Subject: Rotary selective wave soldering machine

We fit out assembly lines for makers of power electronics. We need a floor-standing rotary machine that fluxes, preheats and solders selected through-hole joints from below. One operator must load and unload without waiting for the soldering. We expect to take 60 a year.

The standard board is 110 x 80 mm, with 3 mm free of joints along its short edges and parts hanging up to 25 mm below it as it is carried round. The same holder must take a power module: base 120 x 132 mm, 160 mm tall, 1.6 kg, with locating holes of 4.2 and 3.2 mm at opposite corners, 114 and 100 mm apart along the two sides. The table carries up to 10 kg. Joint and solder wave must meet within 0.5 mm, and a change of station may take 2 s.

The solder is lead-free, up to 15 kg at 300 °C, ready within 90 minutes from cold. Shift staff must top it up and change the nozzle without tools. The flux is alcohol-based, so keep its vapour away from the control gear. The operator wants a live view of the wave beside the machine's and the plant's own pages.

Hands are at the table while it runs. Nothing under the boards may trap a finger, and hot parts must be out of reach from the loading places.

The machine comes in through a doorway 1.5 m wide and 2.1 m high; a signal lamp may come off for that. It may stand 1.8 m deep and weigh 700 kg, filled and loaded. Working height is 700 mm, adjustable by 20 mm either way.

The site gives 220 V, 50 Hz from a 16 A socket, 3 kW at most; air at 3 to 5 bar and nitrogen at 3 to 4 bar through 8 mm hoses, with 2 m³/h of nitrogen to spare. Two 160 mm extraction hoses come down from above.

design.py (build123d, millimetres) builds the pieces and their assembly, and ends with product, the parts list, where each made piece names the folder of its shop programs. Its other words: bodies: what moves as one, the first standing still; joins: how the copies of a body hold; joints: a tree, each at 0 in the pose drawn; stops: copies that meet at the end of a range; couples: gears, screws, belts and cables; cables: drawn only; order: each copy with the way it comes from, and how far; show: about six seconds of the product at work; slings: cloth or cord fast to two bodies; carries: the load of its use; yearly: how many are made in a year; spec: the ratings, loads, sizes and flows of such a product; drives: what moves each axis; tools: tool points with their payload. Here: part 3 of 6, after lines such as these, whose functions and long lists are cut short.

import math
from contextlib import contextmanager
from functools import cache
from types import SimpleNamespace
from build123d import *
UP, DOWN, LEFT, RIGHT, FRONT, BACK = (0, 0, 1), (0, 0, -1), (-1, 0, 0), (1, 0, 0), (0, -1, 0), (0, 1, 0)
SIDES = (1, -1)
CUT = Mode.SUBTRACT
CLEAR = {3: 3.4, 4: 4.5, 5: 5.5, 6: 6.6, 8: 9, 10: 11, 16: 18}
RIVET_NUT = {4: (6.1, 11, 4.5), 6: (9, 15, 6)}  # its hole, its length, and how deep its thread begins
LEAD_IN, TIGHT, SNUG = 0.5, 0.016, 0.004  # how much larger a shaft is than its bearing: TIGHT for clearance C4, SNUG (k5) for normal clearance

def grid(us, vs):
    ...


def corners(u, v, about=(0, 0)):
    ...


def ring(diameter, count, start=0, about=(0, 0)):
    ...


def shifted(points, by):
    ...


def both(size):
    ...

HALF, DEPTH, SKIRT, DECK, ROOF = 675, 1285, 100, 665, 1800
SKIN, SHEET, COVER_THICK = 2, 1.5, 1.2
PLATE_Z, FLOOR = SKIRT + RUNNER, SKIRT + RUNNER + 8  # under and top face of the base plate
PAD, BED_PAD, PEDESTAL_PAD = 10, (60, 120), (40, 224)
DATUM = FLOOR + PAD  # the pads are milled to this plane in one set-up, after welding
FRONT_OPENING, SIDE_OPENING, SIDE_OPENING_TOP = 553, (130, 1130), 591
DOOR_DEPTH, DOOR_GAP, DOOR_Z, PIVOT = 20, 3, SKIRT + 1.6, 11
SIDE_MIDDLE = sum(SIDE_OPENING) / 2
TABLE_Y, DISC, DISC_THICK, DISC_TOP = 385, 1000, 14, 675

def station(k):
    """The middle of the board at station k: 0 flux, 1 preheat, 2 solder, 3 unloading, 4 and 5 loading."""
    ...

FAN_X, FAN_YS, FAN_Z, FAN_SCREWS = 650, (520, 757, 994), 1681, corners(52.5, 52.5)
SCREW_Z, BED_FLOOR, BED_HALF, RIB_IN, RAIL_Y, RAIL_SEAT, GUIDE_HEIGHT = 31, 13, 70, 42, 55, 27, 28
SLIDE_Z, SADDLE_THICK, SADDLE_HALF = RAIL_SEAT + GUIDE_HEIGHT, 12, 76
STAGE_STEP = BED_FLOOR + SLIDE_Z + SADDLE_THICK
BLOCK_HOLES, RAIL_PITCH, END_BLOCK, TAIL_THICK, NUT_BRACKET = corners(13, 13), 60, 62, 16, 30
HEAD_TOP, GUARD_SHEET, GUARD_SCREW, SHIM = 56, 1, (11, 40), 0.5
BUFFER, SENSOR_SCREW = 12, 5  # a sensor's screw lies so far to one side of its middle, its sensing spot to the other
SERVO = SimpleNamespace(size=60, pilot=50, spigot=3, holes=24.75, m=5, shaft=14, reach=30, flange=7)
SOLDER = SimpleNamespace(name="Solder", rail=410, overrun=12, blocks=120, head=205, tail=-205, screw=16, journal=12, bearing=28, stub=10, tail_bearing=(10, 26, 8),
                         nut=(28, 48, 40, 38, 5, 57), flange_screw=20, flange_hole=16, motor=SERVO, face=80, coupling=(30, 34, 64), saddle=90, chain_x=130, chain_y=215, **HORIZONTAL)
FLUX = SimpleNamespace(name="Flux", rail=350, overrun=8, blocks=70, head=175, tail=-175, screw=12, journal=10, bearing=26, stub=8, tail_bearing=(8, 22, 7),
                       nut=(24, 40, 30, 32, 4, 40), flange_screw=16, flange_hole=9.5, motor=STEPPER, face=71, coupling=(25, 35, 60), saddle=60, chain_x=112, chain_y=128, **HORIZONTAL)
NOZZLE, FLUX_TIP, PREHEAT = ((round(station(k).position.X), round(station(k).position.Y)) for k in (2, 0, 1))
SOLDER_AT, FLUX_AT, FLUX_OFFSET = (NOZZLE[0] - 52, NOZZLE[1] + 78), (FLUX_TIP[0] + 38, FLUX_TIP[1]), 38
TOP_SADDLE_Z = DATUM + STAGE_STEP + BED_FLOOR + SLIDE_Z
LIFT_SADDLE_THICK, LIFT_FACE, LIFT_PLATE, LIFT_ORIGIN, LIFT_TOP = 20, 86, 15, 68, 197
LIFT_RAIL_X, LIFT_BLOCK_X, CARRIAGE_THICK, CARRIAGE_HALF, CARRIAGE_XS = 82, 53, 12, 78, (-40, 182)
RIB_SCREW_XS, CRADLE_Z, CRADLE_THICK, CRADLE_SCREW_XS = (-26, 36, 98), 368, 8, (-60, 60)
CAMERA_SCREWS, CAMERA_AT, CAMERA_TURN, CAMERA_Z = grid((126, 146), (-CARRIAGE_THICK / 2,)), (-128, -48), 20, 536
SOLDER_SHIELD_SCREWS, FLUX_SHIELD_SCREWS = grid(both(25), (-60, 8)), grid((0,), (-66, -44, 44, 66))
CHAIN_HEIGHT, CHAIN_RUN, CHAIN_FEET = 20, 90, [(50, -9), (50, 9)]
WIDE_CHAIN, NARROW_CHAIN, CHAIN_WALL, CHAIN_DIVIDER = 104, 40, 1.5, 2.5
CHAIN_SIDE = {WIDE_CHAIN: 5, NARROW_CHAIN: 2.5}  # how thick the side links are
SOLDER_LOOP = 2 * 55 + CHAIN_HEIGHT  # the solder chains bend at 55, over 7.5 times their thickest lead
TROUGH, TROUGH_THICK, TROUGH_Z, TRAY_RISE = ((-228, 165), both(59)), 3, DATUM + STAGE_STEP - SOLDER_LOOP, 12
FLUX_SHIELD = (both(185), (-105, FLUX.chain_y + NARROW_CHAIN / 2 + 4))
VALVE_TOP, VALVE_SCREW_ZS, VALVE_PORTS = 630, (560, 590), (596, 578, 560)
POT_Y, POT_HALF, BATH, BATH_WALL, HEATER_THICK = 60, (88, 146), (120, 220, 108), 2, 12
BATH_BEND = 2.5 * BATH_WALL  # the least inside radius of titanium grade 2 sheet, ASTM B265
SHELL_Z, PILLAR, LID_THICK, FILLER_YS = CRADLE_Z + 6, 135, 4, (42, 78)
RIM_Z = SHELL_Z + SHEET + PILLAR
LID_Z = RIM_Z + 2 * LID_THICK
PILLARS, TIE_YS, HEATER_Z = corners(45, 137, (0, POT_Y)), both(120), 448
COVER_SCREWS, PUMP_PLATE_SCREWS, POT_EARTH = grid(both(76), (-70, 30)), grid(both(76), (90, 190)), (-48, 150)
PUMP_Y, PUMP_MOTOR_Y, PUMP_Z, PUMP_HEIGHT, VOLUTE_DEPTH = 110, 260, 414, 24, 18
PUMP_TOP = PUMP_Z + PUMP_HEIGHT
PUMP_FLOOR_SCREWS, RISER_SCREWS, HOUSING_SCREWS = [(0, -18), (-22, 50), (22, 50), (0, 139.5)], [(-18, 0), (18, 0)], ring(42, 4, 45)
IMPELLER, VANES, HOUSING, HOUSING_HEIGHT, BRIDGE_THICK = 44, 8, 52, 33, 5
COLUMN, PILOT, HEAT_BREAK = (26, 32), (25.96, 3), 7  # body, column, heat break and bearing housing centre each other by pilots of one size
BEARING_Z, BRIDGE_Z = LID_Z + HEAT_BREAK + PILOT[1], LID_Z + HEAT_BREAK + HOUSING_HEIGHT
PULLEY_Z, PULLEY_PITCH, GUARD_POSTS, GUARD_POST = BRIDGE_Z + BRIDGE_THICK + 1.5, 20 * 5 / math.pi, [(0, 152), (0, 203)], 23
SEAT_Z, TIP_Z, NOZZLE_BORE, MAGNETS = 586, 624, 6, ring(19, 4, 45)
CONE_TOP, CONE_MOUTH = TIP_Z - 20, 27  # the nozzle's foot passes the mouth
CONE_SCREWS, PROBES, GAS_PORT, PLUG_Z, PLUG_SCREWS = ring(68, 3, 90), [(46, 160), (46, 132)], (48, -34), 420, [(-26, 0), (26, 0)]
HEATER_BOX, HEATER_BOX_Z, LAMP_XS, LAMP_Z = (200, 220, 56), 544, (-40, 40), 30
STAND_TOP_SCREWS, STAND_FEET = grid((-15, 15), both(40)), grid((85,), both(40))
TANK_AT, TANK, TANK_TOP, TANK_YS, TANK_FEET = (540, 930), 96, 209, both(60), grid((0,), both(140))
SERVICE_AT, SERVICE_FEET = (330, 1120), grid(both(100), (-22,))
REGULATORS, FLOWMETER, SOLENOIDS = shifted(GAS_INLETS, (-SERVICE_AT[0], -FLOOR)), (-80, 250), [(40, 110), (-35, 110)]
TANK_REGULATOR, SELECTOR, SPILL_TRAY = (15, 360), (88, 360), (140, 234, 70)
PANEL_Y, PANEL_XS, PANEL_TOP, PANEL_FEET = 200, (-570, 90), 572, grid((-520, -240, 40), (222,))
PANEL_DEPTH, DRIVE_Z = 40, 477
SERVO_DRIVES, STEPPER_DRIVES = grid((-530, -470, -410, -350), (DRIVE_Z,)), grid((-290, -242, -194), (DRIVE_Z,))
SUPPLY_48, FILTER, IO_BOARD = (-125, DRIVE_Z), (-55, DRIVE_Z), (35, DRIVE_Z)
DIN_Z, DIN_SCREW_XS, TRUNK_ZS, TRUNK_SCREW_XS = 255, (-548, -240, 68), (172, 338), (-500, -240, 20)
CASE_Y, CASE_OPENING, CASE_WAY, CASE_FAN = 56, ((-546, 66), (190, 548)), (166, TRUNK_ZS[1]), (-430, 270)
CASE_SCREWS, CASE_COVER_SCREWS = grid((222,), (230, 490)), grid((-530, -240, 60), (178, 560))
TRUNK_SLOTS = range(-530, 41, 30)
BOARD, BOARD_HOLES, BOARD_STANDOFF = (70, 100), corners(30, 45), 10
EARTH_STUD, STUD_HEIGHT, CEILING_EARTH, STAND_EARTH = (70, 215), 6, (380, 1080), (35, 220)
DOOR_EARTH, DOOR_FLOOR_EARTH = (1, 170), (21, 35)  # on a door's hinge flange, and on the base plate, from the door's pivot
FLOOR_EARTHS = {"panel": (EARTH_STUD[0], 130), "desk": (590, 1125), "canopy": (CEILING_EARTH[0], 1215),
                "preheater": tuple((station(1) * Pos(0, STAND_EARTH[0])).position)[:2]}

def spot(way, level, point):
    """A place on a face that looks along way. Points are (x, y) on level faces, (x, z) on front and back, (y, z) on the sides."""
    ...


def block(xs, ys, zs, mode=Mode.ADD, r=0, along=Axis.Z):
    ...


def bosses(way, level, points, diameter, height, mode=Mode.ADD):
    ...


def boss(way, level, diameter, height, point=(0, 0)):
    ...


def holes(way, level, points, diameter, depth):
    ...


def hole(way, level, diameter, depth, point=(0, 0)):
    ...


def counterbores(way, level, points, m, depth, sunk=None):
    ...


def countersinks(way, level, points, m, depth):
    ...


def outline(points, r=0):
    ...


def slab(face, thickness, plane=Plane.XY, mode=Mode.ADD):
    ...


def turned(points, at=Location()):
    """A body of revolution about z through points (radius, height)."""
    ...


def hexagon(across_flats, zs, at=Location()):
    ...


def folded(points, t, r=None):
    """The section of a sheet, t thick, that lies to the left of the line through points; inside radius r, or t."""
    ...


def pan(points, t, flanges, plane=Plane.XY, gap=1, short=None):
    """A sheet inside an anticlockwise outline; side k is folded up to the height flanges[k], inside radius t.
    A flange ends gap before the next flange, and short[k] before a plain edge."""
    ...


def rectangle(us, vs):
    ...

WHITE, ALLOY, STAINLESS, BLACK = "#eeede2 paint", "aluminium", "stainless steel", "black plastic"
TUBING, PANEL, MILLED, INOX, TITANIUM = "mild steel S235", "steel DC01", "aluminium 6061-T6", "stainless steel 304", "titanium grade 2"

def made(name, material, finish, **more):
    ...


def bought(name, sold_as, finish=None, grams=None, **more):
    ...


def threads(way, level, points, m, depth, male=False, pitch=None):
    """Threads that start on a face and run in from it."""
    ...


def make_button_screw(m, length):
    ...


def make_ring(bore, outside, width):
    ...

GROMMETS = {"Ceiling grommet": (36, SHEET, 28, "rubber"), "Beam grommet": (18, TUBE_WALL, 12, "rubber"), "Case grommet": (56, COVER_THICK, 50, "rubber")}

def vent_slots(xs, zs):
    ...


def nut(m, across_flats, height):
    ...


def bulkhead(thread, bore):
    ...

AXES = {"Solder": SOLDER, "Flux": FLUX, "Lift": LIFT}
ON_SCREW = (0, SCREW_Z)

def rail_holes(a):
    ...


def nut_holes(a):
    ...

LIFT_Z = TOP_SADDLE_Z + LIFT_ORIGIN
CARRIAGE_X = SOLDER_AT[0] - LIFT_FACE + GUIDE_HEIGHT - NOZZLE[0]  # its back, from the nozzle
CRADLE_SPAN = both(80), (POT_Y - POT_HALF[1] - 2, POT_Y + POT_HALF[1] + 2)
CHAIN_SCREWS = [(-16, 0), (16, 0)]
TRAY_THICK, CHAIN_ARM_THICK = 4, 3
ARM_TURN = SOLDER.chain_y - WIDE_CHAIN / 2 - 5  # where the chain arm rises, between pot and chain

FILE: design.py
ARM_FOOT_Z, ARM_TOP_Z = SLIDE_Z + LIFT_SADDLE_THICK + SHEET, TRAY_RISE + SOLDER_LOOP - BED_FLOOR


@made("Chain arm", INOX, STAINLESS)
def make_chain_arm():
    """It leads the solder Y chain's moving end along with the lift's saddle."""
    with BuildPart() as arm:
        way = [(-SOLDER.chain_y - 15, ARM_TOP_Z), (-ARM_TURN, ARM_TOP_Z), (-ARM_TURN, ARM_FOOT_Z), (-40, ARM_FOOT_Z)]
        slab(folded(way, CHAIN_ARM_THICK), 70, Plane.YZ.offset(-35))
        holes(DOWN, ARM_FOOT_Z, SOLDER_SHIELD_SCREWS[::2], CLEAR[4], CHAIN_ARM_THICK)
        holes(DOWN, ARM_TOP_Z, shifted(CHAIN_SCREWS, (0, -SOLDER.chain_y)), CLEAR[4], CHAIN_ARM_THICK)
    return arm.part


@made("Solder shield", INOX, STAINLESS)
def make_solder_shield():
    with BuildPart() as shield:
        pan(rectangle(both(170), (-ARM_TURN, 24)), SHEET, [0, 14, 0, 14])
        holes(DOWN, 0, SOLDER_SHIELD_SCREWS, CLEAR[4], SHEET)
    return shield.part


@made("Flux shield", INOX, STAINLESS)
def make_flux_shield():
    with BuildPart() as shield:
        pan(rectangle(*FLUX_SHIELD), SHEET, [14] * 4)
        holes(DOWN, 0, FLUX_SHIELD_SCREWS + shifted(CHAIN_SCREWS, (0, FLUX.chain_y)), CLEAR[4], SHEET)
    return shield.part


VALVE, POST_THICK = 30, 6
POST_FOOT_Z = TOP_SADDLE_Z + SADDLE_THICK + SHEET
POST_FACE = FLUX_OFFSET - VALVE / 2


@made("Valve post", INOX, STAINLESS)
def make_valve_post():
    with BuildPart() as post:
        way = [(POST_FACE - POST_THICK, VALVE_TOP - 24), (POST_FACE - POST_THICK, POST_FOOT_Z), (SADDLE_HALF + 2, POST_FOOT_Z)]
        slab(folded(way, POST_THICK, 2 * POST_THICK), 60, Plane.YZ.offset(-30))
        holes(DOWN, POST_FOOT_Z, FLUX_SHIELD_SCREWS[2:], CLEAR[4], POST_THICK)
        holes(BACK, POST_FACE, grid((0,), VALVE_SCREW_ZS), CLEAR[4], POST_THICK)
    return post.part


@bought("Flux valve", "flux spray valve, orifice 1.0, with metering needle for 0.5 to 10 mL a minute, 24 V 6 W", STAINLESS, 320,
        threads=threads(FRONT, -VALVE / 2, grid((0,), VALVE_SCREW_ZS), 4, 9))
def make_flux_valve():
    with BuildPart() as valve:
        block(both(VALVE / 2), both(VALVE / 2), (VALVE_TOP - 90, VALVE_TOP - 20), r=3)
        turned([(0.5, VALVE_TOP - 20), (10, VALVE_TOP - 20), (10, VALVE_TOP - 12), (3, VALVE_TOP), (0.5, VALVE_TOP)])
        bosses(BACK, VALVE / 2, grid((0,), VALVE_PORTS), 11, 12)  # liquid, air, plug
        boss(DOWN, VALVE_TOP - 90, 16, 18)  # the needle's thimble
        holes(FRONT, -VALVE / 2, grid((0,), VALVE_SCREW_ZS), 4, 10)
    return valve.part


CAMERA, CAMERA_FEET = Pos(*CAMERA_AT, CAMERA_Z) * Rot(0, 0, CAMERA_TURN), [(-8, -8), (-8, 8)]
CAMERA_HOLES = [tuple((CAMERA * Pos(*p)).position)[:2] for p in CAMERA_FEET]


@made("Camera bracket", INOX, STAINLESS)
def make_camera_bracket():
    """In the pot's coordinates. From the front edge of the lift carriage it holds the camera beside the pot, out of the rising heat."""
    edge, left = SOLDER_AT[1] - NOZZLE[1] - CARRIAGE_HALF, CAMERA_AT[0] - 30
    with BuildPart() as bracket:
        slab(folded([(edge, LIFT_Z + CAMERA_SCREWS[0][0] - 9), (edge, CAMERA_Z), (CAMERA_AT[1] - 24, CAMERA_Z)], SKIN), CARRIAGE_X + CARRIAGE_THICK + 2 - left, Plane.YZ.offset(left))
        block((left, CARRIAGE_X - 4), (edge - 18, edge), (LIFT_Z, CAMERA_Z), CUT)  # clears the lift plate
        holes(BACK, edge, [(CARRIAGE_X - v, LIFT_Z + u) for u, v in CAMERA_SCREWS], CLEAR[4], SKIN)
        holes(UP, CAMERA_Z, CAMERA_HOLES, CLEAR[3], SKIN)
    return bracket.part


@bought("Camera", "Ethernet camera 29 x 29 with lens, 2 W over its lead, in an air-purged jacket with window and throttle", "black paint", 190,
        threads=threads(DOWN, 0, CAMERA_FEET, 3, 5))
def make_camera():
    with BuildPart() as camera:
        block((-30, 14), both(19), (0, 38), r=3, along=Axis.X)
        add(Pos(8, 0, 20) * Rot(0, 65, 0) * Solid.make_cylinder(12, 24))
        holes(DOWN, 0, CAMERA_FEET, 3, 6)
    return camera.part


CHAINS = {"Solder X chain": (WIDE_CHAIN, SOLDER_LOOP), "Solder Y chain": (WIDE_CHAIN, SOLDER_LOOP),
          "Flux X chain": (NARROW_CHAIN, STAGE_STEP + PAD), "Flux chain": (NARROW_CHAIN, STAGE_STEP)}
CHAIN_END, CHAIN_START = 24, 40
for chain_name, (chain_width, chain_height) in CHAINS.items():
    sold = f"drag chain {chain_width} x {CHAIN_HEIGHT}, bend radius {(chain_height - CHAIN_HEIGHT) // 2}, with dividers and end brackets"
    bought(chain_name, sold, BLACK, 3 * chain_width, material="PA6", flexible=True)
    bought(f"{chain_name} end", sold, "zinc steel", material="steel", threads=threads(UP, chain_height - CHAIN_WALL, CHAIN_SCREWS, 4, 3))


@cache
def make_chain(name):
    """A drag chain as it lies at mid-stroke, with its fixed end below; its dividers are left off."""
    width, height = CHAINS[name]
    with BuildPart() as part:
        for wall, side, mode in ((0, 0, Mode.ADD), (CHAIN_WALL, CHAIN_SIDE[width], CUT)):
            outer, inner = height / 2 - wall, height / 2 - CHAIN_HEIGHT + wall
            with BuildSketch(Plane.XZ) as run:
                with Locations((100 - CHAIN_RUN, height / 2)):
                    SlotCenterToCenter(200, 2 * outer)
                    SlotCenterToCenter(200, 2 * inner, mode=CUT)
            extrude(run.sketch, width / 2 - side, both=True, mode=mode)
        block((CHAIN_START, 300), both(width), (0, height), CUT)
        block((CHAIN_END, CHAIN_START), both(width), (CHAIN_HEIGHT + 1, height), CUT)
        for x in range(-CHAIN_RUN, CHAIN_START - 10, 18):  # gaps between the links' cross bars
            block((x, x + 8), both(width / 2 - CHAIN_SIDE[width] - 2), (CHAIN_WALL + 1, height - CHAIN_WALL - 1), CUT)
        block((CHAIN_START - 2, CHAIN_START + 20), both(width / 2), (0, 3))
        holes(DOWN, 0, CHAIN_FEET, CLEAR[4], 3)
        holes(UP, height, CHAIN_SCREWS, CLEAR[4], CHAIN_WALL)
    return part.part


@cache
def make_chain_end(name):
    width, height = CHAINS[name]
    with BuildPart() as bracket:
        block(both(CHAIN_END), both(width / 2 - CHAIN_SIDE[width] - 0.5), (height - CHAIN_WALL - 3, height - CHAIN_WALL))
        holes(UP, height - CHAIN_WALL, CHAIN_SCREWS, 4, 3)
    return bracket.part


GUIDE = "linear guide HGH15CA on rail HGR15T"
bought("Guide block", GUIDE, "#3f7a55 paint", 180, threads=threads(UP, GUIDE_HEIGHT, BLOCK_HOLES, 4, 6))
for kind in AXES.values():
    sold = f"ball screw SFU{kind.screw}{kind.lead:02d}, ends machined, {kind.head - kind.tail + 62} long"
    bought(f"{kind.name} rail", GUIDE, "steel", round(1.45 * kind.rail), threads=threads(DOWN, 0, grid(rail_holes(kind), (0,)), 5, 8))
    bought(f"{kind.name} ball screw", sold, "steel", threads=threads(RIGHT, kind.head + 30, [ON_SCREW], kind.journal, 14, male=True, pitch=1))
    bought(f"{kind.name} ball nut", sold, "steel")
for kind in (SOLDER, FLUX):
    bought(f"{kind.name} shim", f"shim ring DIN 988 20 x {kind.bearing}, chosen to take up the bearings' end play", "steel")
    bought(f"{kind.name} lock nut", f"bearing lock nut M{kind.journal} x 1 with locking screw", "blackened steel", threads=threads(UP, 12, [(0, 0)], kind.journal, 12, pitch=1))
    bought(f"{kind.name} coupling", f"beam coupling {kind.coupling[0]}, bores {kind.stub} and {kind.motor.shaft}", ALLOY, 45,
           threads=[t for x, bore in zip((kind.coupling[1] + 6, kind.coupling[2] - 5), (kind.stub, kind.motor.shaft))
                    for t in threads(UP, kind.coupling[0] / 2, [(x, 0)], 4, (kind.coupling[0] - bore) / 2)])


@cache
def make_guide_block():
    with BuildPart() as part:
        block(both(20), both(17), (4.3, GUIDE_HEIGHT))
        block(both(30.7), both(16.5), (4.3, GUIDE_HEIGHT - 1))  # end caps with wipers
        slab(outline([(-7.55, 0), (7.55, 0), (7.55, 8), (5.55, 10), (7.55, 12), (7.55, 15.05), (-7.55, 15.05), (-7.55, 12), (-5.55, 10), (-7.55, 8)]), 62, Plane.YZ.offset(-31), CUT)
        holes(UP, GUIDE_HEIGHT, BLOCK_HOLES, 4, 6)
    return part.part


@cache
def make_rail(name):
    a = AXES[name]
    with BuildPart() as rail:
        slab(outline([(-7.5, 0), (7.5, 0), (7.5, 8), (5.5, 10), (7.5, 12), (7.5, 15), (-7.5, 15), (-7.5, 12), (-5.5, 10), (-7.5, 8)]), a.rail, Plane.YZ.offset(-a.rail / 2))
        holes(DOWN, 0, grid(rail_holes(a), (0,)), 5, 8)
    return rail.part


def tail_seat(a):
    """Where the floating bearing's inner ring meets its shoulder."""
    return a.tail - 12 + a.tail_bearing[2]


@cache
def make_ball_screw(name):
    a = AXES[name]
    shoulder, stub, c = tail_seat(a), (a.tail_bearing[0] + SNUG) / 2, LEAD_IN
    with BuildPart() as screw:
        turned([(0, a.tail - 14), (stub - c, a.tail - 14), (stub, a.tail - 14 + c), (stub, shoulder), (stub + 2, shoulder), (stub + 2, shoulder + 2), (a.screw / 2, shoulder + 2),
                (a.screw / 2, a.head), (a.journal / 2, a.head), (a.journal / 2, a.head + 30), (a.stub / 2, a.head + 30), (a.stub / 2, a.head + 47 - c),
                (a.stub / 2 - c, a.head + 47), (0, a.head + 47)], spot(RIGHT, 0, ON_SCREW))
        block((a.head + 35, a.head + 47), both(a.stub), (SCREW_Z + a.stub / 2 - 0.5, SCREW_Z + a.stub), CUT)  # flat for the set screw
    return screw.part


@cache
def make_ball_nut(name):
    a = AXES[name]
    body, flange, flats, _, m, length = a.nut
    with BuildPart() as nut:
        boss(RIGHT, 0, flange, 10, ON_SCREW)
        block((0, 10), both(flange), (SCREW_Z - flats / 2, SCREW_Z + flats / 2), Mode.INTERSECT)
        boss(LEFT, 0, body, length - 10, ON_SCREW)
        hole(RIGHT, 10, a.screw + 0.1, length, ON_SCREW)
        holes(RIGHT, 10, nut_holes(a), CLEAR[m], 10)
    return nut.part


@cache
def make_shim(name):
    return make_ring(20, AXES[name].bearing - 0.1, SHIM)


@cache
def make_lock_nut(name):
    bore = AXES[name].journal
    with BuildPart() as nut:
        boss(UP, 0, bore + 4.5, 7)
        hexagon(bore + 6, (7, 12))
        hole(DOWN, 0, bore, 12)
    return nut.part


@cache
def make_coupling(name):
    a = AXES[name]
    diameter, x0, x1 = a.coupling
    with BuildPart() as coupling:
        boss(RIGHT, x0, diameter, x1 - x0)
        hole(LEFT, x0, a.stub, x1 - x0)
        hole(RIGHT, x1, a.motor.shaft, x1 - 49)
        holes(UP, diameter / 2, [(x0 + 6, 0), (x1 - 5, 0)], 4, diameter / 2)
        block((47.5, 48.5), both(diameter), (-2, diameter), CUT)
    return coupling.part


@bought("Buffer", "stop pin 12 x 16 with urethane sleeve, stud M6 x 12, 10.9", "black rubber", 10, material="steel", threads=threads(UP, 0, [(0, 0)], 6, 12, male=True))
def make_buffer():
    with BuildPart() as buffer:
        turned([(0, -12), (3, -12), (3, 0), (BUFFER / 2, 0), (BUFFER / 2, 15), (BUFFER / 2 - 1, 16), (0, 16)])
        slab(outline(ring(4.6, 6)), 4, Plane.XY.offset(12), CUT)
    return buffer.part


@bought("Proximity sensor", "flat inductive sensor 20 x 12, 4 mm on all metals, 24 V, NPN", "#e08a1e plastic", 15)
def make_proximity_sensor():
    with BuildPart() as sensor:
        block(both(10), both(6), (0, 6.5), r=1)
        counterbores(UP, 6.5, [(SENSOR_SCREW, 0)], 3, 6.5)
    return sensor.part


# ======================================================================== Solder pot
POT_YS = (POT_Y - POT_HALF[1], POT_Y + POT_HALF[1])
BATH_HALF = (BATH[0] / 2 + BATH_WALL, BATH[1] / 2 + BATH_WALL)
BATH_Z = RIM_Z - BATH[2] - BATH_WALL


@made("Heat barrier", "phenolic laminate", "#a98f62 plastic")
def make_heat_barrier():
    with BuildPart() as board:
        block(*CRADLE_SPAN, (0, SHELL_Z - CRADLE_Z), r=8)
        holes(DOWN, 0, PILLARS, CLEAR[6], SHELL_Z - CRADLE_Z)
    return board.part


@made("Pot shell", INOX, STAINLESS)
def make_pot_shell():
    with BuildPart() as shell:
        pan(rectangle(both(POT_HALF[0]), POT_YS), SHEET, [RIM_Z - SHELL_Z - 0.5] * 4)
        holes(DOWN, 0, PILLARS, CLEAR[6], SHEET)
        hole(BACK, POT_YS[1], 26, SHEET, (0, PLUG_Z - SHELL_Z))
        holes(BACK, POT_YS[1], shifted(PLUG_SCREWS, (0, PLUG_Z - SHELL_Z)), RIVET_NUT[4][0], SHEET)
    return shell.part


@bought("Pot pillar", "stainless hexagon pillar 10 x 135, M6 stud, M5 thread", STAINLESS, 90,
        threads=threads(UP, 0, [(0, 0)], 6, 15, male=True) + threads(UP, PILLAR, [(0, 0)], 5, 12))
def make_pot_pillar():
    with BuildPart() as pillar:
        hexagon(10, (0, PILLAR))
        boss(DOWN, 0, 6, 15)
        hole(UP, PILLAR, 5, 14)
    return pillar.part


@bought("Pot liner", "ceramic fibre insulation 1260 C, cut to size", "#ece8dc paint", 350, material="ceramic fibre")
def make_pot_liner():
    room = BATH_HALF[0] + HEATER_THICK + 0.5
    with BuildPart() as liner:
        block(both(POT_HALF[0] - SHEET), (POT_YS[0] + SHEET, POT_YS[1] - SHEET), (SHEET, RIM_Z - SHELL_Z - 1))
        chamfer(liner.faces().sort_by(Axis.Z)[0].edges(), 2)
        block(both(room), (POT_Y - 129, POT_Y + 129), (BATH_Z - SHELL_Z - 0.5, RIM_Z), CUT)
        holes(UP, RIM_Z - SHELL_Z, PILLARS, 12, RIM_Z - SHELL_Z)
        block(both(32), (POT_Y + 129, POT_YS[1]), (10, PLUG_Z - SHELL_Z + 14), CUT)
        block(both(room), (POT_Y + 95, POT_YS[1]), (10, 18), CUT)  # ways for the heaters' leads
        for x in both(room - 6):
            block((x - 5, x + 5), (POT_Y + 95, POT_Y + 115), (10, BATH_Z - SHELL_Z), CUT)
    return liner.part


@made("Crucible trough", TITANIUM, "titanium")
def make_crucible_trough():
    x = BATH_HALF[0]
    with BuildPart() as trough:
        slab(folded([(-x, RIM_Z), (-x, BATH_Z), (x, BATH_Z), (x, RIM_Z)], BATH_WALL, BATH_BEND), BATH[1], Plane.XZ.offset(-BATH[1] / 2))
    return trough.part


@made("Crucible end", TITANIUM, "titanium")
def make_crucible_end():
    with BuildPart() as end:
        with BuildSketch(Plane.XZ) as wall:
            add(outline(rectangle(both(BATH_HALF[0]), (BATH_Z, RIM_Z))))
            fillet(wall.vertices().group_by(Axis.Y)[0], BATH_BEND + BATH_WALL)
        extrude(amount=BATH_WALL / 2, both=True)
    return end.part

@made("Crucible rim", TITANIUM, "titanium")
def make_crucible_rim():
    with BuildPart() as rim:
        block(both(POT_HALF[0]), POT_YS, (0, LID_THICK), r=4)
        block(both(BATH[0] / 2 - 3), (POT_Y - BATH[1] / 2 + 3, POT_Y + BATH[1] / 2 - 3), (0, LID_THICK), CUT, 6)
        countersinks(UP, LID_THICK, PILLARS, 5, LID_THICK)
        holes(UP, LID_THICK, COVER_SCREWS + PUMP_PLATE_SCREWS, 4, LID_THICK)
    return rim.part


@bought("Pot heater", "cast iron heating plate 220 V 600 W with thermal cut-out", "cast iron", 1700, threads=threads(LEFT, 0, [(TIE_YS[0], 0)], 6, HEATER_THICK))
def make_pot_heater():
    with BuildPart() as heater:
        block((0, HEATER_THICK), both(128), both(40), r=5, along=Axis.X)
        hole(LEFT, 0, 6, HEATER_THICK, (TIE_YS[0], 0))
        counterbores(RIGHT, HEATER_THICK, [(TIE_YS[1], 0)], 6, HEATER_THICK)
    return heater.part


@bought("Pot plug", "ceramic quick plug 250 V 16 A, 2 poles and earth, keyed", "#c9c9c4 paint", 120)
def make_pot_plug():
    with BuildPart() as plug:
        block(both(32), (0, 3), both(16), r=3, along=Axis.Y)
        boss(BACK, -10, 25, 42)
        holes(FRONT, 0, PLUG_SCREWS, CLEAR[4], 3)
    return plug.part


def pump_outline():
    with BuildSketch() as shape:
        with BuildLine():
            lean = math.degrees(math.asin((34 - 23) / PUMP_Y))
            small, large = CenterArc((0, 0), 23, 180 + lean, 180 - 2 * lean), CenterArc((0, PUMP_Y), 34, -lean, 180 + 2 * lean)
            Line(small @ 1, large @ 0)
            Line(large @ 1, small @ 0)
        make_face()
    return shape.sketch


BUSH, BAFFLE = (12.6, 17, 4), (46, 1.5)  # the bush only throttles the leak; the shaft runs 0.3 clear of it
RISER_Z = PUMP_TOP + BAFFLE[1]


@made("Pump body", TITANIUM, "titanium")
def make_pump_body():
    """The impeller's chamber, a tangential duct and the calming chamber, open below."""
    with BuildPart() as body:
        slab(pump_outline(), PUMP_HEIGHT)
        boss(UP, PUMP_HEIGHT, *PILOT, (0, PUMP_Y))
        with BuildSketch() as room:
            with Locations((0, PUMP_Y)):
                Circle(IMPELLER / 2 + 3)
            Circle(13)
            SlotArc(Edge.make_line((0, 0), (15, PUMP_Y)), 14)
        extrude(amount=VOLUTE_DEPTH, mode=CUT)
        hole(DOWN, VOLUTE_DEPTH, BUSH[1], BUSH[2], (0, PUMP_Y))  # the melt lifts the bush against a shoulder
        hole(UP, PUMP_HEIGHT + PILOT[1], 13.5, PUMP_HEIGHT, (0, PUMP_Y))
        hole(UP, PUMP_HEIGHT, 19, PUMP_HEIGHT)
        holes(UP, PUMP_HEIGHT, RISER_SCREWS, 4, 11)
        holes(DOWN, 0, PUMP_FLOOR_SCREWS, 4, 11)
    return body.part


@made("Pump floor", TITANIUM, "titanium")
def make_pump_floor():
    """No adhesive lasts in the melt: the plate is thick enough for its screws to stretch and keep their preload."""
    with BuildPart() as floor:
        slab(pump_outline(), LID_THICK)
        hole(DOWN, 0, 22, LID_THICK, (0, PUMP_Y))  # the melt enters here
        holes(DOWN, 0, PUMP_FLOOR_SCREWS, CLEAR[4], LID_THICK)
    return floor.part


@bought("Pump bush", "graphite throttle bush 12.6 x 17 x 4", "#2b2b2b paint", 2, material="graphite")
def make_pump_bush():
    return make_ring(BUSH[0], BUSH[1] + 0.04, BUSH[2])


@made("Pump column", TITANIUM, "titanium")
def make_pump_column():
    with BuildPart() as column:
        bore, r, top, c = COLUMN[0] / 2, COLUMN[1] / 2, LID_Z - PUMP_TOP, LEAD_IN
        turned([(bore + c, 0), (r, 0), (r, top), (bore + c, top), (bore, top - c), (bore, c)])
        hole(FRONT, -r, 6.6, r, (0, 20))  # lets leakage back into the bath
    return column.part


@made("Pump plate", TITANIUM, "titanium")
def make_pump_plate():
    with BuildPart() as plate:
        block(both(POT_HALF[0]), (FILLER_YS[1], POT_YS[1]), (0, LID_THICK), r=4)
        hole(DOWN, 0, COLUMN[1] + 0.3, LID_THICK, (0, PUMP_Y))
        holes(DOWN, 0, shifted(HOUSING_SCREWS, (0, PUMP_Y)) + [POT_EARTH], 4, LID_THICK)
        holes(DOWN, 0, PROBES, 8, LID_THICK)
        holes(DOWN, 0, PUMP_PLATE_SCREWS, CLEAR[4], LID_THICK)
    return plate.part


IMPELLER_HEIGHT, IMPELLER_Z = 15, PUMP_Z + 2


@made("Impeller", TITANIUM, "titanium")
def make_impeller():
    """Vanes up; it hangs the other way."""
    with BuildPart() as impeller:
        boss(UP, 0, IMPELLER, 4)
        with BuildSketch(Plane.XY.offset(4)):
            with PolarLocations(IMPELLER / 2 - 5.5, VANES):
                SlotOverall(10, 2.5)
        extrude(amount=IMPELLER_HEIGHT - 4)
        hole(DOWN, 0, 10, 4)
    return impeller.part


SHAFT_TOP = PULLEY_Z + 18


@made("Pump shaft", TITANIUM, "titanium")
def make_pump_shaft():
    """The chamfer on its shoulder takes the impeller's weld, which is dressed flush. Above the bearings it steps down, and the pulley slides on."""
    foot, c, seat_r, slip_r = IMPELLER_Z + IMPELLER_HEIGHT, LEAD_IN, (10 + TIGHT) / 2, 9.98 / 2
    with BuildPart() as shaft:
        turned([(0, foot - 6), (4.5, foot - 6), (4.98, foot - 5.5), (4.98, foot), (6, foot + 1), (6, BEARING_Z), (seat_r, BEARING_Z), (seat_r, BRIDGE_Z + 1),
                (slip_r, BRIDGE_Z + 2), (slip_r, SHAFT_TOP - c), (slip_r - c, SHAFT_TOP), (0, SHAFT_TOP)])
        block(both(6), (4.5, 6), (PULLEY_Z - 1, SHAFT_TOP), CUT)  # flat for the pulley's set screw
    return shaft.part


@made("Heat break", "phenolic laminate", "#a98f62 plastic")
def make_heat_break():
    """It keeps the lid's heat and the fumes from the bearings."""
    r, c, (pilot, length) = HOUSING / 2, LEAD_IN, (PILOT[0] / 2, PILOT[1])
    top = HEAT_BREAK + length
    with BuildPart() as spacer:
        turned([(7, -length), (pilot - c, -length), (pilot, c - length), (pilot, 0), (r, 0), (r, HEAT_BREAK), (pilot, HEAT_BREAK), (pilot, top - c), (pilot - c, top),
                (10.5, top), (10.5, top - 1.5), (7, top - 1.5)])
        holes(UP, HEAT_BREAK, HOUSING_SCREWS, CLEAR[4], HEAT_BREAK)
    return spacer.part


@made("Bearing housing", INOX, STAINLESS)
def make_bearing_housing():
    c, r, top = LEAD_IN, HOUSING / 2, HOUSING_HEIGHT
    with BuildPart() as housing:
        turned([(13 + c, 0), (r - c, 0), (r, c), (r, top - c), (r - c, top), (13 + c, top), (13, top - c), (13, c)])
        holes(DOWN, 0, HOUSING_SCREWS, CLEAR[4], top)
    return housing.part


@made("Outer spacer", INOX, STAINLESS)
def make_outer_spacer():
    return make_ring(22, 25.9, BRIDGE_Z - BEARING_Z - 16)


@made("Inner spacer", INOX, STAINLESS)
def make_inner_spacer():
    return make_ring(10.2, 14, BRIDGE_Z - BEARING_Z - 16)


@made("Pulley spacer", INOX, STAINLESS)
def make_pulley_spacer():
    """The shaft hangs on the upper bearing by its pulley and this ring."""
    return make_ring(10.2, 14, PULLEY_Z - BRIDGE_Z)


PUMP_MOTOR_SCREWS = corners(SERVO.holes, SERVO.holes, (0, PUMP_MOTOR_Y))
BRIDGE_SPAN = both(34), (PUMP_Y - 28, PUMP_MOTOR_Y + 34)


@made("Pump bridge", INOX, STAINLESS)
def make_pump_bridge():
    with BuildPart() as bridge:
        block(*BRIDGE_SPAN, (0, BRIDGE_THICK), r=6)
        hole(DOWN, 0, 21, BRIDGE_THICK, (0, PUMP_Y))
        hole(DOWN, 0, 25, BRIDGE_THICK, (0, PUMP_MOTOR_Y))
        holes(DOWN, 0, shifted(HOUSING_SCREWS, (0, PUMP_Y)), CLEAR[4], BRIDGE_THICK)
        with BuildSketch():  # the motor slides 4 in to free the belt, and 1 out to tighten it
            with Locations(shifted(PUMP_MOTOR_SCREWS, (0, -1.5))):
                SlotCenterToCenter(5, CLEAR[5], rotation=90)
        extrude(amount=BRIDGE_THICK, mode=CUT)
        holes(DOWN, 0, GUARD_POSTS, 4, BRIDGE_THICK)
    return bridge.part


@made("Motor shield", INOX, "chrome")
def make_motor_shield():
    """Polished; it hangs between the pot and the pump's motor, with air on both sides."""
    with BuildPart() as shield:
        slab(folded([(33, 0), (-39, 0), (-39, -88)], GUARD_SHEET), 68, Plane.YZ.offset(-34))
        hole(UP, 0, 25, GUARD_SHEET)
        holes(UP, 0, corners(SERVO.holes, SERVO.holes), CLEAR[5], GUARD_SHEET)
    return shield.part


@made("Motor insulator", "phenolic laminate", "#a98f62 plastic")
def make_motor_insulator():
    with BuildPart() as plate:
        block(both(33), both(33), (0, LID_THICK), r=5)
        hole(DOWN, 0, SERVO.pilot + 0.3, LID_THICK)
        holes(DOWN, 0, corners(SERVO.holes, SERVO.holes), CLEAR[5], LID_THICK)
    return plate.part


@bought("Nut M5", "ISO4032 M5")
def make_nut_m5():
    return nut(5, 8, 4.7)


def pulley(bore):
    r = PULLEY_PITCH / 2 - 0.6
    with BuildPart() as part:
        turned([(bore / 2, 0), (12, 0), (12, 7), (18, 7), (18, 8), (r, 8), (r, 17.5), (18, 17.5), (18, 18.5), (bore / 2, 18.5)])
        hole(BACK, 12, 4, 12, (0, 3.5))
    return part.part


@bought("Pump pulley", "timing pulley HTD 5M, 20 teeth, bore 10", ALLOY, 30, threads=threads(BACK, 12, [(0, 3.5)], 4, 7))
def make_pump_pulley():
    return pulley(10)


@bought("Motor pulley", "timing pulley HTD 5M, 20 teeth, bore 14", ALLOY, 25, threads=threads(BACK, 12, [(0, 3.5)], 4, 5))
def make_motor_pulley():
    return pulley(SERVO.shaft)


@bought("Pump belt", "timing belt HTD 400-5M-9, heat resistant", "black rubber", 12, material="rubber")
def make_pump_belt():
    with BuildPart() as belt:
        with BuildSketch():
            with Locations((0, (PUMP_Y + PUMP_MOTOR_Y) / 2)):
                SlotCenterToCenter(PUMP_MOTOR_Y - PUMP_Y, PULLEY_PITCH + 2.4, rotation=90)
                SlotCenterToCenter(PUMP_MOTOR_Y - PUMP_Y, PULLEY_PITCH - 1.2, rotation=90, mode=CUT)
        extrude(amount=9)
    return belt.part


def hex_pillar(m, flats, length, stud):
    with BuildPart() as pillar:
        hexagon(flats, (0, length))
        boss(DOWN, 0, m, stud)
        hole(UP, length, m, 7.5)
    return pillar.part


@bought("Guard pillar", "hexagon pillar M4 x 23, male and female", "nickel", threads=threads(UP, 0, [(0, 0)], 4, 5, male=True) + threads(UP, GUARD_POST, [(0, 0)], 4, 7))
def make_guard_pillar():
    return hex_pillar(4, 7, GUARD_POST, 5)


@made("Belt guard", INOX, STAINLESS)
def make_belt_guard():
    """Open side up; it sits the other way."""
    with BuildPart() as guard:
        pan(rectangle(*BRIDGE_SPAN), SHEET, [GUARD_POST + 0.5] * 4)
        holes(DOWN, 0, GUARD_POSTS, CLEAR[4], SHEET)
        holes(DOWN, 0, grid(both(17), range(140, 237, 16)), 9, SHEET)
        for way in (LEFT, RIGHT):
            holes(way, way[0] * BRIDGE_SPAN[0][1], grid(range(100, 277, 16), (15,)), 7, SHEET)
    return guard.part


@made("Baffle", TITANIUM, "titanium")
def make_baffle():
    """The riser's screws clamp it between flange and pump body; it comes out for cleaning."""
    with BuildPart() as baffle:
        boss(UP, 0, *BAFFLE)
        holes(DOWN, 0, [(0, 0)] + ring(11, 6), 3.4, BAFFLE[1])
        holes(DOWN, 0, RISER_SCREWS, CLEAR[4], BAFFLE[1])
    return baffle.part


RISER_BORE = 12


@made("Riser", TITANIUM, "titanium")
def make_riser():
    top, r, c = SEAT_Z - RISER_Z, RISER_BORE / 2, LEAD_IN
    with BuildPart() as riser:
        turned([(9.5, 0), (23, 0), (23, 4), (13, 4), (13, top - c), (13 - c, top), (r + c, top), (r, top - c), (r, 3.5)])
        holes(UP, 4, RISER_SCREWS, CLEAR[4], 4)
        holes(UP, top, MAGNETS, 4, 11)
    return riser.part


@bought("Nozzle magnet", "samarium cobalt magnet, 350 C, in a slotted stainless holder M4 x 8", "nickel", threads=threads(UP, 0, [(0, 0)], 4, 8, male=True))
def make_nozzle_magnet():
    with BuildPart() as magnet:
        boss(DOWN, 0, 4, 8)
        block(both(2), both(0.3), (-0.8, 0), CUT)
    return magnet.part


@made("Nozzle", "steel C45", "tin")
def make_nozzle():
    top, spigot, bore = TIP_Z - SEAT_Z, RISER_BORE / 2 - 0.03, NOZZLE_BORE / 2
    with BuildPart() as nozzle:
        turned([(bore, -6), (spigot - LEAD_IN, -6), (spigot, -5.5), (spigot, 0), (12.5, 0), (12.5, 4), (6, 12), (5, top - 1), (4, top), (bore, top)])
    return nozzle.part


@made("Nitrogen cover", INOX, STAINLESS)
def make_nitrogen_cover():
    with BuildPart() as cover:
        block(both(POT_HALF[0]), (POT_YS[0], FILLER_YS[0]), (0, LID_THICK), r=4)
        hole(DOWN, 0, 48, LID_THICK)
        holes(DOWN, 0, CONE_SCREWS, 4, LID_THICK)
        hole(DOWN, 0, 8, LID_THICK, GAS_PORT)
        holes(DOWN, 0, COVER_SCREWS, CLEAR[4], LID_THICK)
    return cover.part


FILLER_THICK = 3


@made("Filler lid", INOX, STAINLESS)
def make_filler_lid():
    """It lies loose between cover and pump plate, and lifts off for bar solder, skimmer and ladle. With the stage at its rear left corner,
    lid and nozzle stand clear of the disc and are reached from above."""
    x, width = POT_HALF[0] + FILLER_THICK + 0.5, FILLER_YS[1] - FILLER_YS[0] - 0.6
    with BuildPart() as lid:
        slab(folded([(-x, -14), (-x, 0), (x, 0), (x, -14)], FILLER_THICK), width, Plane.XZ.offset(-width / 2))
        hole(DOWN, 0, 4, FILLER_THICK)
    return lid.part


@bought("Filler knob", "ceramic knob 20, stainless stud M4 x 5", "#ece8dc paint", 14, threads=threads(UP, 0, [(0, 0)], 4, 5, male=True))
def make_filler_knob():
    with BuildPart() as knob:
        turned([(0, -5), (2, -5), (2, 0), (6, 0), (5, 18), (10, 23), (10, 28), (8, 30), (0, 30)])
    return knob.part


@made("Nitrogen cone", INOX, STAINLESS)
def make_nitrogen_cone():
    top, mouth = CONE_TOP - LID_Z, CONE_MOUTH / 2
    with BuildPart() as cone:
        turned([(24, 0), (40, 0), (40, 4), (28, 4), (28, top - 22), (mouth + 3, top), (mouth, top), (mouth, top - 2), (24, top - 23)])
        holes(UP, 4, CONE_SCREWS, CLEAR[4], 4)
    return cone.part


@bought("Nitrogen heater", "in-line gas heater 220 V 250 W with thermocouple and thermal fuse, M8 outlet", STAINLESS, 160, threads=threads(UP, 0, [(0, 0)], 8, 6, male=True))
def make_nitrogen_heater():
    with BuildPart() as heater:
        boss(DOWN, 0, 8, 6)
        hexagon(14, (0, 6))
        boss(UP, 6, 22, 52)
        boss(BACK, 0, 10, 20, (0, 46))
        hole(DOWN, -6, 4, 52)
        hole(BACK, 20, 4, 20, (0, 46))
    return heater.part


def probe(reach):
    with BuildPart() as part:
        boss(DOWN, 0, 8, 6)
        boss(DOWN, 0, 4, reach)
        hexagon(12, (0, 8))
        boss(UP, 8, 7, 14)
    return part.part


@bought("Thermocouple", "type K thermocouple, titanium sheath, M8", STAINLESS, 25, threads=threads(UP, 0, [(0, 0)], 8, 6, male=True))
def make_thermocouple():
    return probe(85)


@bought("Level probe", "solder level electrode 24 V, M8", STAINLESS, 20, threads=threads(UP, 0, [(0, 0)], 8, 6, male=True))
def make_level_probe():
    return probe(40)  # down to the level of 13 kg


@bought("Preheat thermocouple", "type K thermocouple, 50 long, M8", STAINLESS, 20, threads=threads(UP, 0, [(0, 0)], 8, 6, male=True))
def make_preheat_thermocouple():
    return probe(50)


# ======================================================================== Preheater and flux supply
LAMP_FEET, GRILLE_SCREWS, STAND_THICK = grid((0,), both(88)), grid(both(60), (HEATER_BOX[2] - 9,)), 5
STAND_X, REFLECTOR_WAY, SERVICE_THICK, GLASS = 45, (0, -80), 3, 4
GRILLE_TOP = HEATER_BOX[2] + GLASS + 0.2 + SHEET


@made("Preheater stand", TUBING, "zinc steel")
def make_preheater_stand():
    with BuildPart() as stand:
        slab(folded([(105, FLOOR), (STAND_X, FLOOR), (STAND_X, HEATER_BOX_Z - STAND_THICK), (-35, HEATER_BOX_Z - STAND_THICK)][::-1], STAND_THICK), 110, Plane.XZ.offset(-55))
        holes(UP, HEATER_BOX_Z, STAND_TOP_SCREWS, 5, STAND_THICK)
        hole(UP, HEATER_BOX_Z, 8, STAND_THICK)
        hole(LEFT, STAND_X, 4, STAND_THICK, STAND_EARTH)
        holes(DOWN, FLOOR, STAND_FEET, CLEAR[6], STAND_THICK)
    return stand.part


@made("Reflector", INOX, "chrome")
def make_reflector():
    x, y, height = HEATER_BOX[0] / 2, HEATER_BOX[1] / 2, HEATER_BOX[2]
    with BuildPart() as box:
        pan(rectangle(both(x), both(y)), SHEET, [height] * 4)
        holes(DOWN, 0, STAND_TOP_SCREWS, CLEAR[5], SHEET)
        holes(DOWN, 0, [p for lamp in LAMP_XS for p in shifted(LAMP_FEET, (lamp, 0))], CLEAR[4], SHEET)
        hole(DOWN, 0, 14.5, SHEET, REFLECTOR_WAY)
        hole(DOWN, 0, CLEAR[8], SHEET)
        for way in (LEFT, RIGHT):
            holes(way, way[0] * x, GRILLE_SCREWS, RIVET_NUT[4][0], SHEET)
    return box.part


@bought("Preheater grommet", "stainless lead-through M14 x 1 with steatite liner, bore 9", STAINLESS, 20, material=INOX,
        threads=threads(UP, 0, [(0, 0)], 14, 14, male=True, pitch=1))
def make_preheater_grommet():
    return bulkhead(14, 9)


LOCK_WASHER = (10, 1)


@bought("Lock washer screw M5x8", "stainless button screw M5 x 8 with captive serrated lock washer", STAINLESS, material=INOX,
        threads=threads(UP, 0, [(0, 0)], 5, 8 - LOCK_WASHER[1], male=True))
def make_lock_washer_screw():
    """For the reflector, which is too hot for adhesive. The washer's teeth are left off."""
    with BuildPart() as screw:
        add(Pos(0, 0, LOCK_WASHER[1]) * make_button_screw(5, 8))
        boss(UP, 0, *LOCK_WASHER)
    return screw.part


@made("Preheater grille", INOX, STAINLESS)
def make_preheater_grille():
    """Open side up; it sits the other way."""
    x = HEATER_BOX[0] / 2 + SHEET
    with BuildPart() as grille:
        pan(rectangle(both(x), both(HEATER_BOX[1] / 2 + SHEET + 0.5)), SHEET, [24] * 4)
        with BuildSketch():
            with GridLocations(60, 13, 3, 16):
                Rectangle(56, 10)
        extrude(amount=SHEET, mode=CUT)
        for way in (LEFT, RIGHT):
            holes(way, way[0] * x, [(y, GRILLE_TOP - z) for y, z in GRILLE_SCREWS], CLEAR[4], SHEET)
    return grille.part


@bought("Preheater glass", "infrared-clear glass ceramic 4 thick, 700 C, cut to size with ground edges", "clear", 450, material="glass")
def make_preheater_glass():
    """It closes the reflector, so that neither drips nor vapour reach the lamps."""
    with BuildPart() as glass:
        block(both(HEATER_BOX[0] / 2 - 0.3), both(HEATER_BOX[1] / 2), (0, GLASS))
        chamfer(glass.faces().sort_by(Axis.Z)[-1].edges(), 1)
    return glass.part


@bought("Infrared lamp", "quartz infrared heater 220 V 400 W on ceramic holders, with thermal fuse", "#e8793a plastic", 110, threads=threads(DOWN, 0, LAMP_FEET, 4, 8))
def make_infrared_lamp():
    with BuildPart() as lamp:
        boss(BACK, -88, 12, 176, (0, LAMP_Z))
        for _, y in LAMP_FEET:
            block(both(10), (y - 9, y + 9), (0, LAMP_Z + 10), r=3, along=Axis.Y)
        holes(DOWN, 0, LAMP_FEET, 4, 9)
    return lamp.part


@made("Tank holder", INOX, STAINLESS)
def make_tank_holder():
    half = [(122, 110 - SKIN), (122, 0), (156, 0)]
    with BuildPart() as holder:
        slab(folded([(-y, z) for y, z in half[::-1]] + half, SKIN), 120, Plane.YZ.offset(-60))
        holes(UP, 110, grid((0,), TANK_YS), TANK + 0.6, SKIN)
        holes(DOWN, 0, TANK_FEET, CLEAR[6], SKIN)
    return holder.part


@bought("Spill tray", "polypropylene spill tray 2 L", "#d8b21e plastic", 160)
def make_spill_tray():
    """It holds more than one tank's filling."""
    with BuildPart() as tray:
        for wall, mode in ((0, Mode.ADD), (SKIN, CUT)):
            block(both(SPILL_TRAY[0] / 2 - wall), both(SPILL_TRAY[1] / 2 - wall), (wall, SPILL_TRAY[2]), mode, 12 - wall)
    return tray.part


@bought("Tank", "pressure tank 1 L, polypropylene, 3 bar, with relief valve", "white plastic", 450)
def make_tank():
    r = TANK / 2
    with BuildPart() as tank:
        turned([(0, 0), (r - 4, 0), (r, 4), (r, 170), (r + 3, 170), (r + 3, 195), (0, 195), (0, 190), (r - 4, 190), (r - 4, 5), (0, 5)])
        bosses(UP, 195, [(-20, 0), (20, 0)], 12, TANK_TOP - 195)
    return tank.part


FITTING_SCREWS = [(-12, 0), (12, 0)]
FITTINGS = REGULATORS + [FLOWMETER, TANK_REGULATOR, SELECTOR] + SOLENOIDS


@made("Service plate", "galvanised steel DX51D", "zinc steel")
def make_service_plate():
    with BuildPart() as plate:
        slab(folded([(-44, 0), (SERVICE_THICK, 0), (SERVICE_THICK, 385)], SERVICE_THICK), 240, Plane.YZ.offset(-120))
        holes(DOWN, 0, SERVICE_FEET, CLEAR[6], SERVICE_THICK)
        holes(FRONT, 0, [p for at in FITTINGS for p in shifted(FITTING_SCREWS, at)], CLEAR[4], SERVICE_THICK)
        holes(FRONT, 0, REGULATORS, 14, SERVICE_THICK)  # for the supply hoses
    return plate.part


@bought("Regulator", "filter regulator G1/4 with gauge and pressure switch, 0.5 to 8 bar", "#c5c8cc paint", 280, threads=threads(BACK, 0, FITTING_SCREWS, 4, 8))
def make_regulator():
    with BuildPart() as regulator:
        block(both(20), (-40, 0), both(20), r=4)
        boss(UP, 20, 30, 36, (0, -20))
        boss(DOWN, -20, 34, 50, (0, -20))
        boss(FRONT, -40, 38, 16)
        holes(BACK, 0, FITTING_SCREWS, 4, 9)
    return regulator.part


@bought("Flowmeter", "nitrogen flowmeter 0.3 to 3 cubic metres an hour", "clear", 120, threads=threads(BACK, 0, FITTING_SCREWS, 4, 8))
def make_flowmeter():
    with BuildPart() as meter:
        block(both(17), (-30, 0), both(55), r=2)
        boss(FRONT, -30, 16, 14, (0, -38))
        holes(BACK, 0, FITTING_SCREWS, 4, 9)
    return meter.part


@bought("Solenoid valve", "3/2 solenoid valve G1/8 that vents its outlet when off, 24 V 3 W", BLACK, 150, threads=threads(BACK, 0, FITTING_SCREWS, 4, 8))
def make_solenoid_valve():
    with BuildPart() as valve:
        block(both(18), (-26, 0), both(12))
        block(both(12), (-26, -2), (-44, -12), r=3)
        holes(BACK, 0, FITTING_SCREWS, 4, 9)
    return valve.part


@bought("Tank regulator", "relieving precision regulator G1/8 with gauge and reverse flow, 0.05 to 1 bar", "#c5c8cc paint", 150, threads=threads(BACK, 0, FITTING_SCREWS, 4, 8))
def make_tank_regulator():
    with BuildPart() as regulator:
        block(both(18), (-36, 0), both(18), r=3)
        boss(UP, 18, 26, 30, (0, -18))
        boss(FRONT, -36, 30, 12)
        holes(BACK, 0, FITTING_SCREWS, 4, 9)
    return regulator.part


@bought("Flux selector", "two normally closed PTFE solenoid valves on one manifold, two inlets and one outlet, 24 V 3 W each", BLACK, 180,
        threads=threads(BACK, 0, FITTING_SCREWS, 4, 8))
def make_flux_selector():
    """Flux for work or alcohol for the rinse; without power both are shut."""
    with BuildPart() as valve:
        block(both(24), (-26, 0), both(12))
        bosses(UP, 12, shifted(FITTING_SCREWS, (0, -13)), 20, 32)
        holes(BACK, 0, FITTING_SCREWS, 4, 9)
    return valve.part


# ======================================================================== Electrical panel. Units stand on y = 0 and face the front.
UNITS = {"Servo drive": ("AC servo drive 220 V 400 W, 2.8 A, 8.4 A peak, with safe torque off", (44, 150, 135), SERVO_DRIVES, "#30343a plastic", 900),
         "Stepper drive": ("stepper drive DM556, 48 V, 5.6 A peak", (34, 104, 76), STEPPER_DRIVES, "black paint", 280),
         "Stepper supply": ("power supply 220 V to 48 V 7.3 A", (50, 150, 115), [SUPPLY_48], ALLOY, 760),
         "Mains filter": ("mains filter 250 V 20 A", (50, 86, 45), [FILTER], ALLOY, 300)}
DIN_UNITS = {"Terminal strip": ("terminal blocks 12 x 4 mm2 with earth blocks, 500 V 32 A", (76, 46, 46), (-510,), "#9a9da2 plastic", 160),
             "Breaker": ("circuit breaker 2-pole 250 V 16 A, curve C", (36, 84, 72), (-452, -414), "white plastic", 210),
             "Contactor": ("four-pole contactor 250 V 18 A, coil 24 V 3 W", (45, 78, 88), (-371, -324), "#55595f plastic", 380),
             "Safety relay": ("two-channel safety relay 24 V 2 W with three contacts", (23, 100, 112), (-288,), "#e6c21e plastic", 190),
             "Solid state relay": ("solid state relay 250 V 20 A on its heat sink, input 24 V", (24, 100, 105), (-260, -230, -200), BLACK, 240),
             "Control supply": ("power supply 220 V to 24 V 5 A", (40, 122, 113), (-140,), "#3a5f9a paint", 600),
             "PLC": ("PLC 24 V 10 W with seven pulse axes and three thermocouple inputs", (150, 90, 82), (-30,), "#40444a plastic", 650)}
for unit_name, (sold, _, _, colour, weight) in {**UNITS, **DIN_UNITS}.items():
    bought(unit_name, sold, colour, weight, **({"material": "PA6"} if unit_name in DIN_UNITS else {}))


def unit_screws(name):
    return grid((0,), both(UNITS[name][1][1] / 2 + 6))


def unit_case(width, height, depth):
    """A case with a row of screw terminals on its upper and lower step."""
    block(both(width / 2), (12 - depth, 0), both(height / 2))
    block(both(width / 2), (-depth, 0), both(height / 2 - 12))
    count = int(width // 8)
    holes(FRONT, 12 - depth, grid([8 * (k - (count - 1) / 2) for k in range(count)], both(height / 2 - 6)), 4.5, 3)


@cache
def make_unit(name):
    width, height, depth = UNITS[name][1]
    with BuildPart() as unit:
        unit_case(width, height, depth)
        block(both(width / 2), (-3, 0), both(height / 2 + 12))
        for y in range(12, depth // 2, 7):  # cooling ribs
            block((width / 2 - 6, width), (-y - 3, -y), both(height), CUT)
        holes(BACK, 0, unit_screws(name), CLEAR[4], 3)
    return unit.part


DIN_HEIGHT = 7.5


@cache
def make_din_unit(name):
    with BuildPart() as unit:
        unit_case(*DIN_UNITS[name][1])
        block(both(100), (-3, -2), both(17.5), CUT)  # two sprung hooks grip the flanges of a 35 rail, EN 60715
        block(both(100), (-3, 0), both(16.9), CUT)
        for side in SIDES:
            for zs in ((15, 17.5), (19, 21)):
                block(both(100), (-16, -3 if zs[0] < 17 else 0), [side * z for z in zs], CUT)
    return unit.part


@bought("DIN rail", "top hat rail 35 x 7.5, EN 60715, 640 long", "zinc steel", 210)
def make_din_rail():
    half = [(0, 13.5), (1 - DIN_HEIGHT, 13.5), (1 - DIN_HEIGHT, 17.5), (-DIN_HEIGHT, 17.5), (-DIN_HEIGHT, 12.5), (-1, 12.5)]
    with BuildPart() as rail:
        slab(outline(half + [(y, -z) for y, z in half[::-1]]), PANEL_XS[1] - PANEL_XS[0] - 20, Plane.YZ.offset(PANEL_XS[0] + 10))
        holes(BACK, 0, grid(DIN_SCREW_XS, (0,)), CLEAR[4], 1)
    return rail.part


@bought("Trunking", "slotted wiring duct 40 x 50, 600 long", "#8d9096 plastic", 200)
def make_trunking():
    with BuildPart() as duct:
        block((-545, 55), (-50, 0), both(20))
        block((-545, 55), (-50, -2), both(18), CUT)
        with BuildSketch(Plane.XY.offset(-20)):
            with Locations(grid(TRUNK_SLOTS, (-32,))):
                Rectangle(12, 40)
        extrude(amount=40, mode=CUT)
        holes(BACK, 0, grid(TRUNK_SCREW_XS, (0,)), CLEAR[4], 2)
    return duct.part


PANEL_SCREWS = [p for name, unit in UNITS.items() for at in unit[2] for p in shifted(unit_screws(name), at)] + grid(DIN_SCREW_XS, (DIN_Z,)) + grid(TRUNK_SCREW_XS, TRUNK_ZS)


@bought("Earth stud", "stainless earth stud M4 with captive toothed lock washer and ring lugs", STAINLESS, 4, threads=threads(UP, 0, [(0, 0)], 4, 6, male=True))
def make_earth_stud():
    with BuildPart() as stud:
        boss(DOWN, 0, 4, 6)
        boss(UP, 0, 9, 2.5)
        hexagon(7, (2.5, STUD_HEIGHT))
    return stud.part


@made("Backplate", "galvanised steel DX51D", "zinc steel")
def make_backplate():
    with BuildPart() as plate:
        pan(rectangle((-PANEL_XS[1], -PANEL_XS[0]), (FLOOR, PANEL_TOP)), SKIN, [PANEL_DEPTH] * 4, Plane((0, PANEL_Y, 0), x_dir=LEFT, z_dir=BACK))
        holes(FRONT, PANEL_Y, PANEL_SCREWS, RIVET_NUT[4][0], SKIN)
        hole(FRONT, PANEL_Y, CLEAR[4], SKIN, EARTH_STUD)
        for way, x in zip((LEFT, RIGHT), PANEL_XS):
            holes(way, x, CASE_SCREWS, RIVET_NUT[4][0], SKIN)
        holes(FRONT, PANEL_Y, shifted(BOARD_HOLES, IO_BOARD), CLEAR[3], SKIN)
        holes(DOWN, FLOOR, PANEL_FEET, CLEAR[6], SKIN)
    return plate.part


CASE_XS = (PANEL_XS[0] - COVER_THICK, PANEL_XS[1] + COVER_THICK)


@made("Panel case", "galvanised steel DX51D", "zinc steel")
def make_panel_case():
    """With backplate, base plate and cover it shuts the control gear off from the process."""
    depth = PANEL_Y + PANEL_DEPTH - CASE_Y
    with BuildPart() as case:
        pan(rectangle((-CASE_XS[1], -CASE_XS[0]), (FLOOR, PANEL_TOP + COVER_THICK)), COVER_THICK, [0, depth, depth, depth], Plane((0, CASE_Y, 0), x_dir=LEFT, z_dir=BACK))
        block(CASE_OPENING[0], (CASE_Y, CASE_Y + COVER_THICK), CASE_OPENING[1], CUT, 8, Axis.Y)
        holes(FRONT, CASE_Y, CASE_COVER_SCREWS, RIVET_NUT[4][0], COVER_THICK)
        for way, x in zip((LEFT, RIGHT), CASE_XS):
            holes(way, x, CASE_SCREWS, CLEAR[4], COVER_THICK)
            hole(way, x, GROMMETS["Case grommet"][0], COVER_THICK, CASE_WAY)
        slab(vent_slots((130,), range(450, 551, 14)), COVER_THICK, Plane.YZ.offset(CASE_XS[0]), CUT)  # the air leaves on the side away from the flux
    return case.part


@made("Case cover", "galvanised steel DX51D", "zinc steel")
def make_case_cover():
    """Only a tool takes it off. Its fan draws room air from the gap under the front doors and keeps the case above the pressure round it."""
    with BuildPart() as cover:
        xs, zs = [(low - 22, high + 22) for low, high in CASE_OPENING]
        block(xs, (-COVER_THICK, 0), zs, r=4, along=Axis.Y)
        holes(BACK, 0, CASE_COVER_SCREWS + shifted(FAN_SCREWS, CASE_FAN), CLEAR[4], COVER_THICK)
        hole(BACK, 0, 112, COVER_THICK, CASE_FAN)
    return cover.part


FILTER_THICK = 8


@bought("Fan filter", "fan filter 120 with finger guard and mat", BLACK, 45)
def make_fan_filter():
    with BuildPart() as frame:
        block(both(62), both(62), (0, FILTER_THICK), r=6)
        for y in range(-40, 41, 10):
            block(both(44), (y - 3.5, y + 3.5), (0, FILTER_THICK), CUT)
        holes(DOWN, 0, FAN_SCREWS, CLEAR[4], FILTER_THICK)
    return frame.part


@bought("Board pillar", "hexagon pillar M3 x 10, male and female", "brass", threads=threads(UP, 0, [(0, 0)], 3, 5, male=True) + threads(UP, BOARD_STANDOFF, [(0, 0)], 3, 7))
def make_board_pillar():
    return hex_pillar(3, 5.5, BOARD_STANDOFF, 5)


@bought("Nut M3", "ISO4032 M3")
def make_nut_m3():
    return nut(3, 5.5, 2.4)


BOARD_THICK = 1.6


@made("Interface board", "FR4", "green")
def make_interface_board():
    with BuildPart() as board:
        block(both(BOARD[0] / 2), both(BOARD[1] / 2), (0, BOARD_THICK))
        holes(DOWN, 0, BOARD_HOLES, 3.2, BOARD_THICK)
    return board.part


# ======================================================================== Where the units stand
SOLDER_X = Pos(*SOLDER_AT, DATUM + BED_FLOOR)
SOLDER_Y = SOLDER_X * Pos(0, 0, STAGE_STEP) * Rot(0, 0, 90)
SOLDER_Z = Location(Plane((SOLDER_AT[0] - LIFT_FACE - LIFT_PLATE, SOLDER_AT[1], LIFT_Z), x_dir=UP, z_dir=LEFT))
FLUX_X = Pos(*FLUX_AT, DATUM + BED_FLOOR) * Rot(0, 0, 180)
FLUX_Y = Pos(*FLUX_AT, DATUM + BED_FLOOR + STAGE_STEP) * Rot(0, 0, 90)
SOLDER_X_CHAIN = Pos(SOLDER_AT[0], SOLDER_AT[1] + SOLDER.chain_x, TROUGH_Z)
FLUX_X_CHAIN = Pos(FLUX_AT[0], FLUX_AT[1] - FLUX.chain_x, FLOOR) * Rot(0, 0, 180)
SOLDER_Y_CHAIN = SOLDER_Y * Pos(0, -SOLDER.chain_y, TRAY_RISE - BED_FLOOR)
FLUX_Y_CHAIN = FLUX_Y * Pos(0, FLUX.chain_y, -BED_FLOOR) * Rot(0, 0, 180)
POT, PREHEATER, TABLE = Pos(*NOZZLE), station(1), Pos(0, TABLE_Y)
WALLS = {"front": (Location(), FRONT_OPENING), "right": (Pos(HALF, SIDE_MIDDLE) * Rot(0, 0, 90), SIDE_MIDDLE - SIDE_OPENING[0]),
         "left": (Pos(-HALF, SIDE_MIDDLE) * Rot(0, 0, -90), SIDE_MIDDLE - SIDE_OPENING[0])}
PIVOTS = {(wall, hand): at * Pos(-hand * (half - DOOR_GAP - PIVOT), PIVOT) for wall, (at, half) in WALLS.items() for hand in SIDES}
LEAVES = {1: "left", -1: "right"}
FLOOR_EARTHS |= {(wall, hand): tuple((at * Pos(-hand * DOOR_FLOOR_EARTH[0], DOOR_FLOOR_EARTH[1])).position)[:2] for (wall, hand), at in PIVOTS.items()}
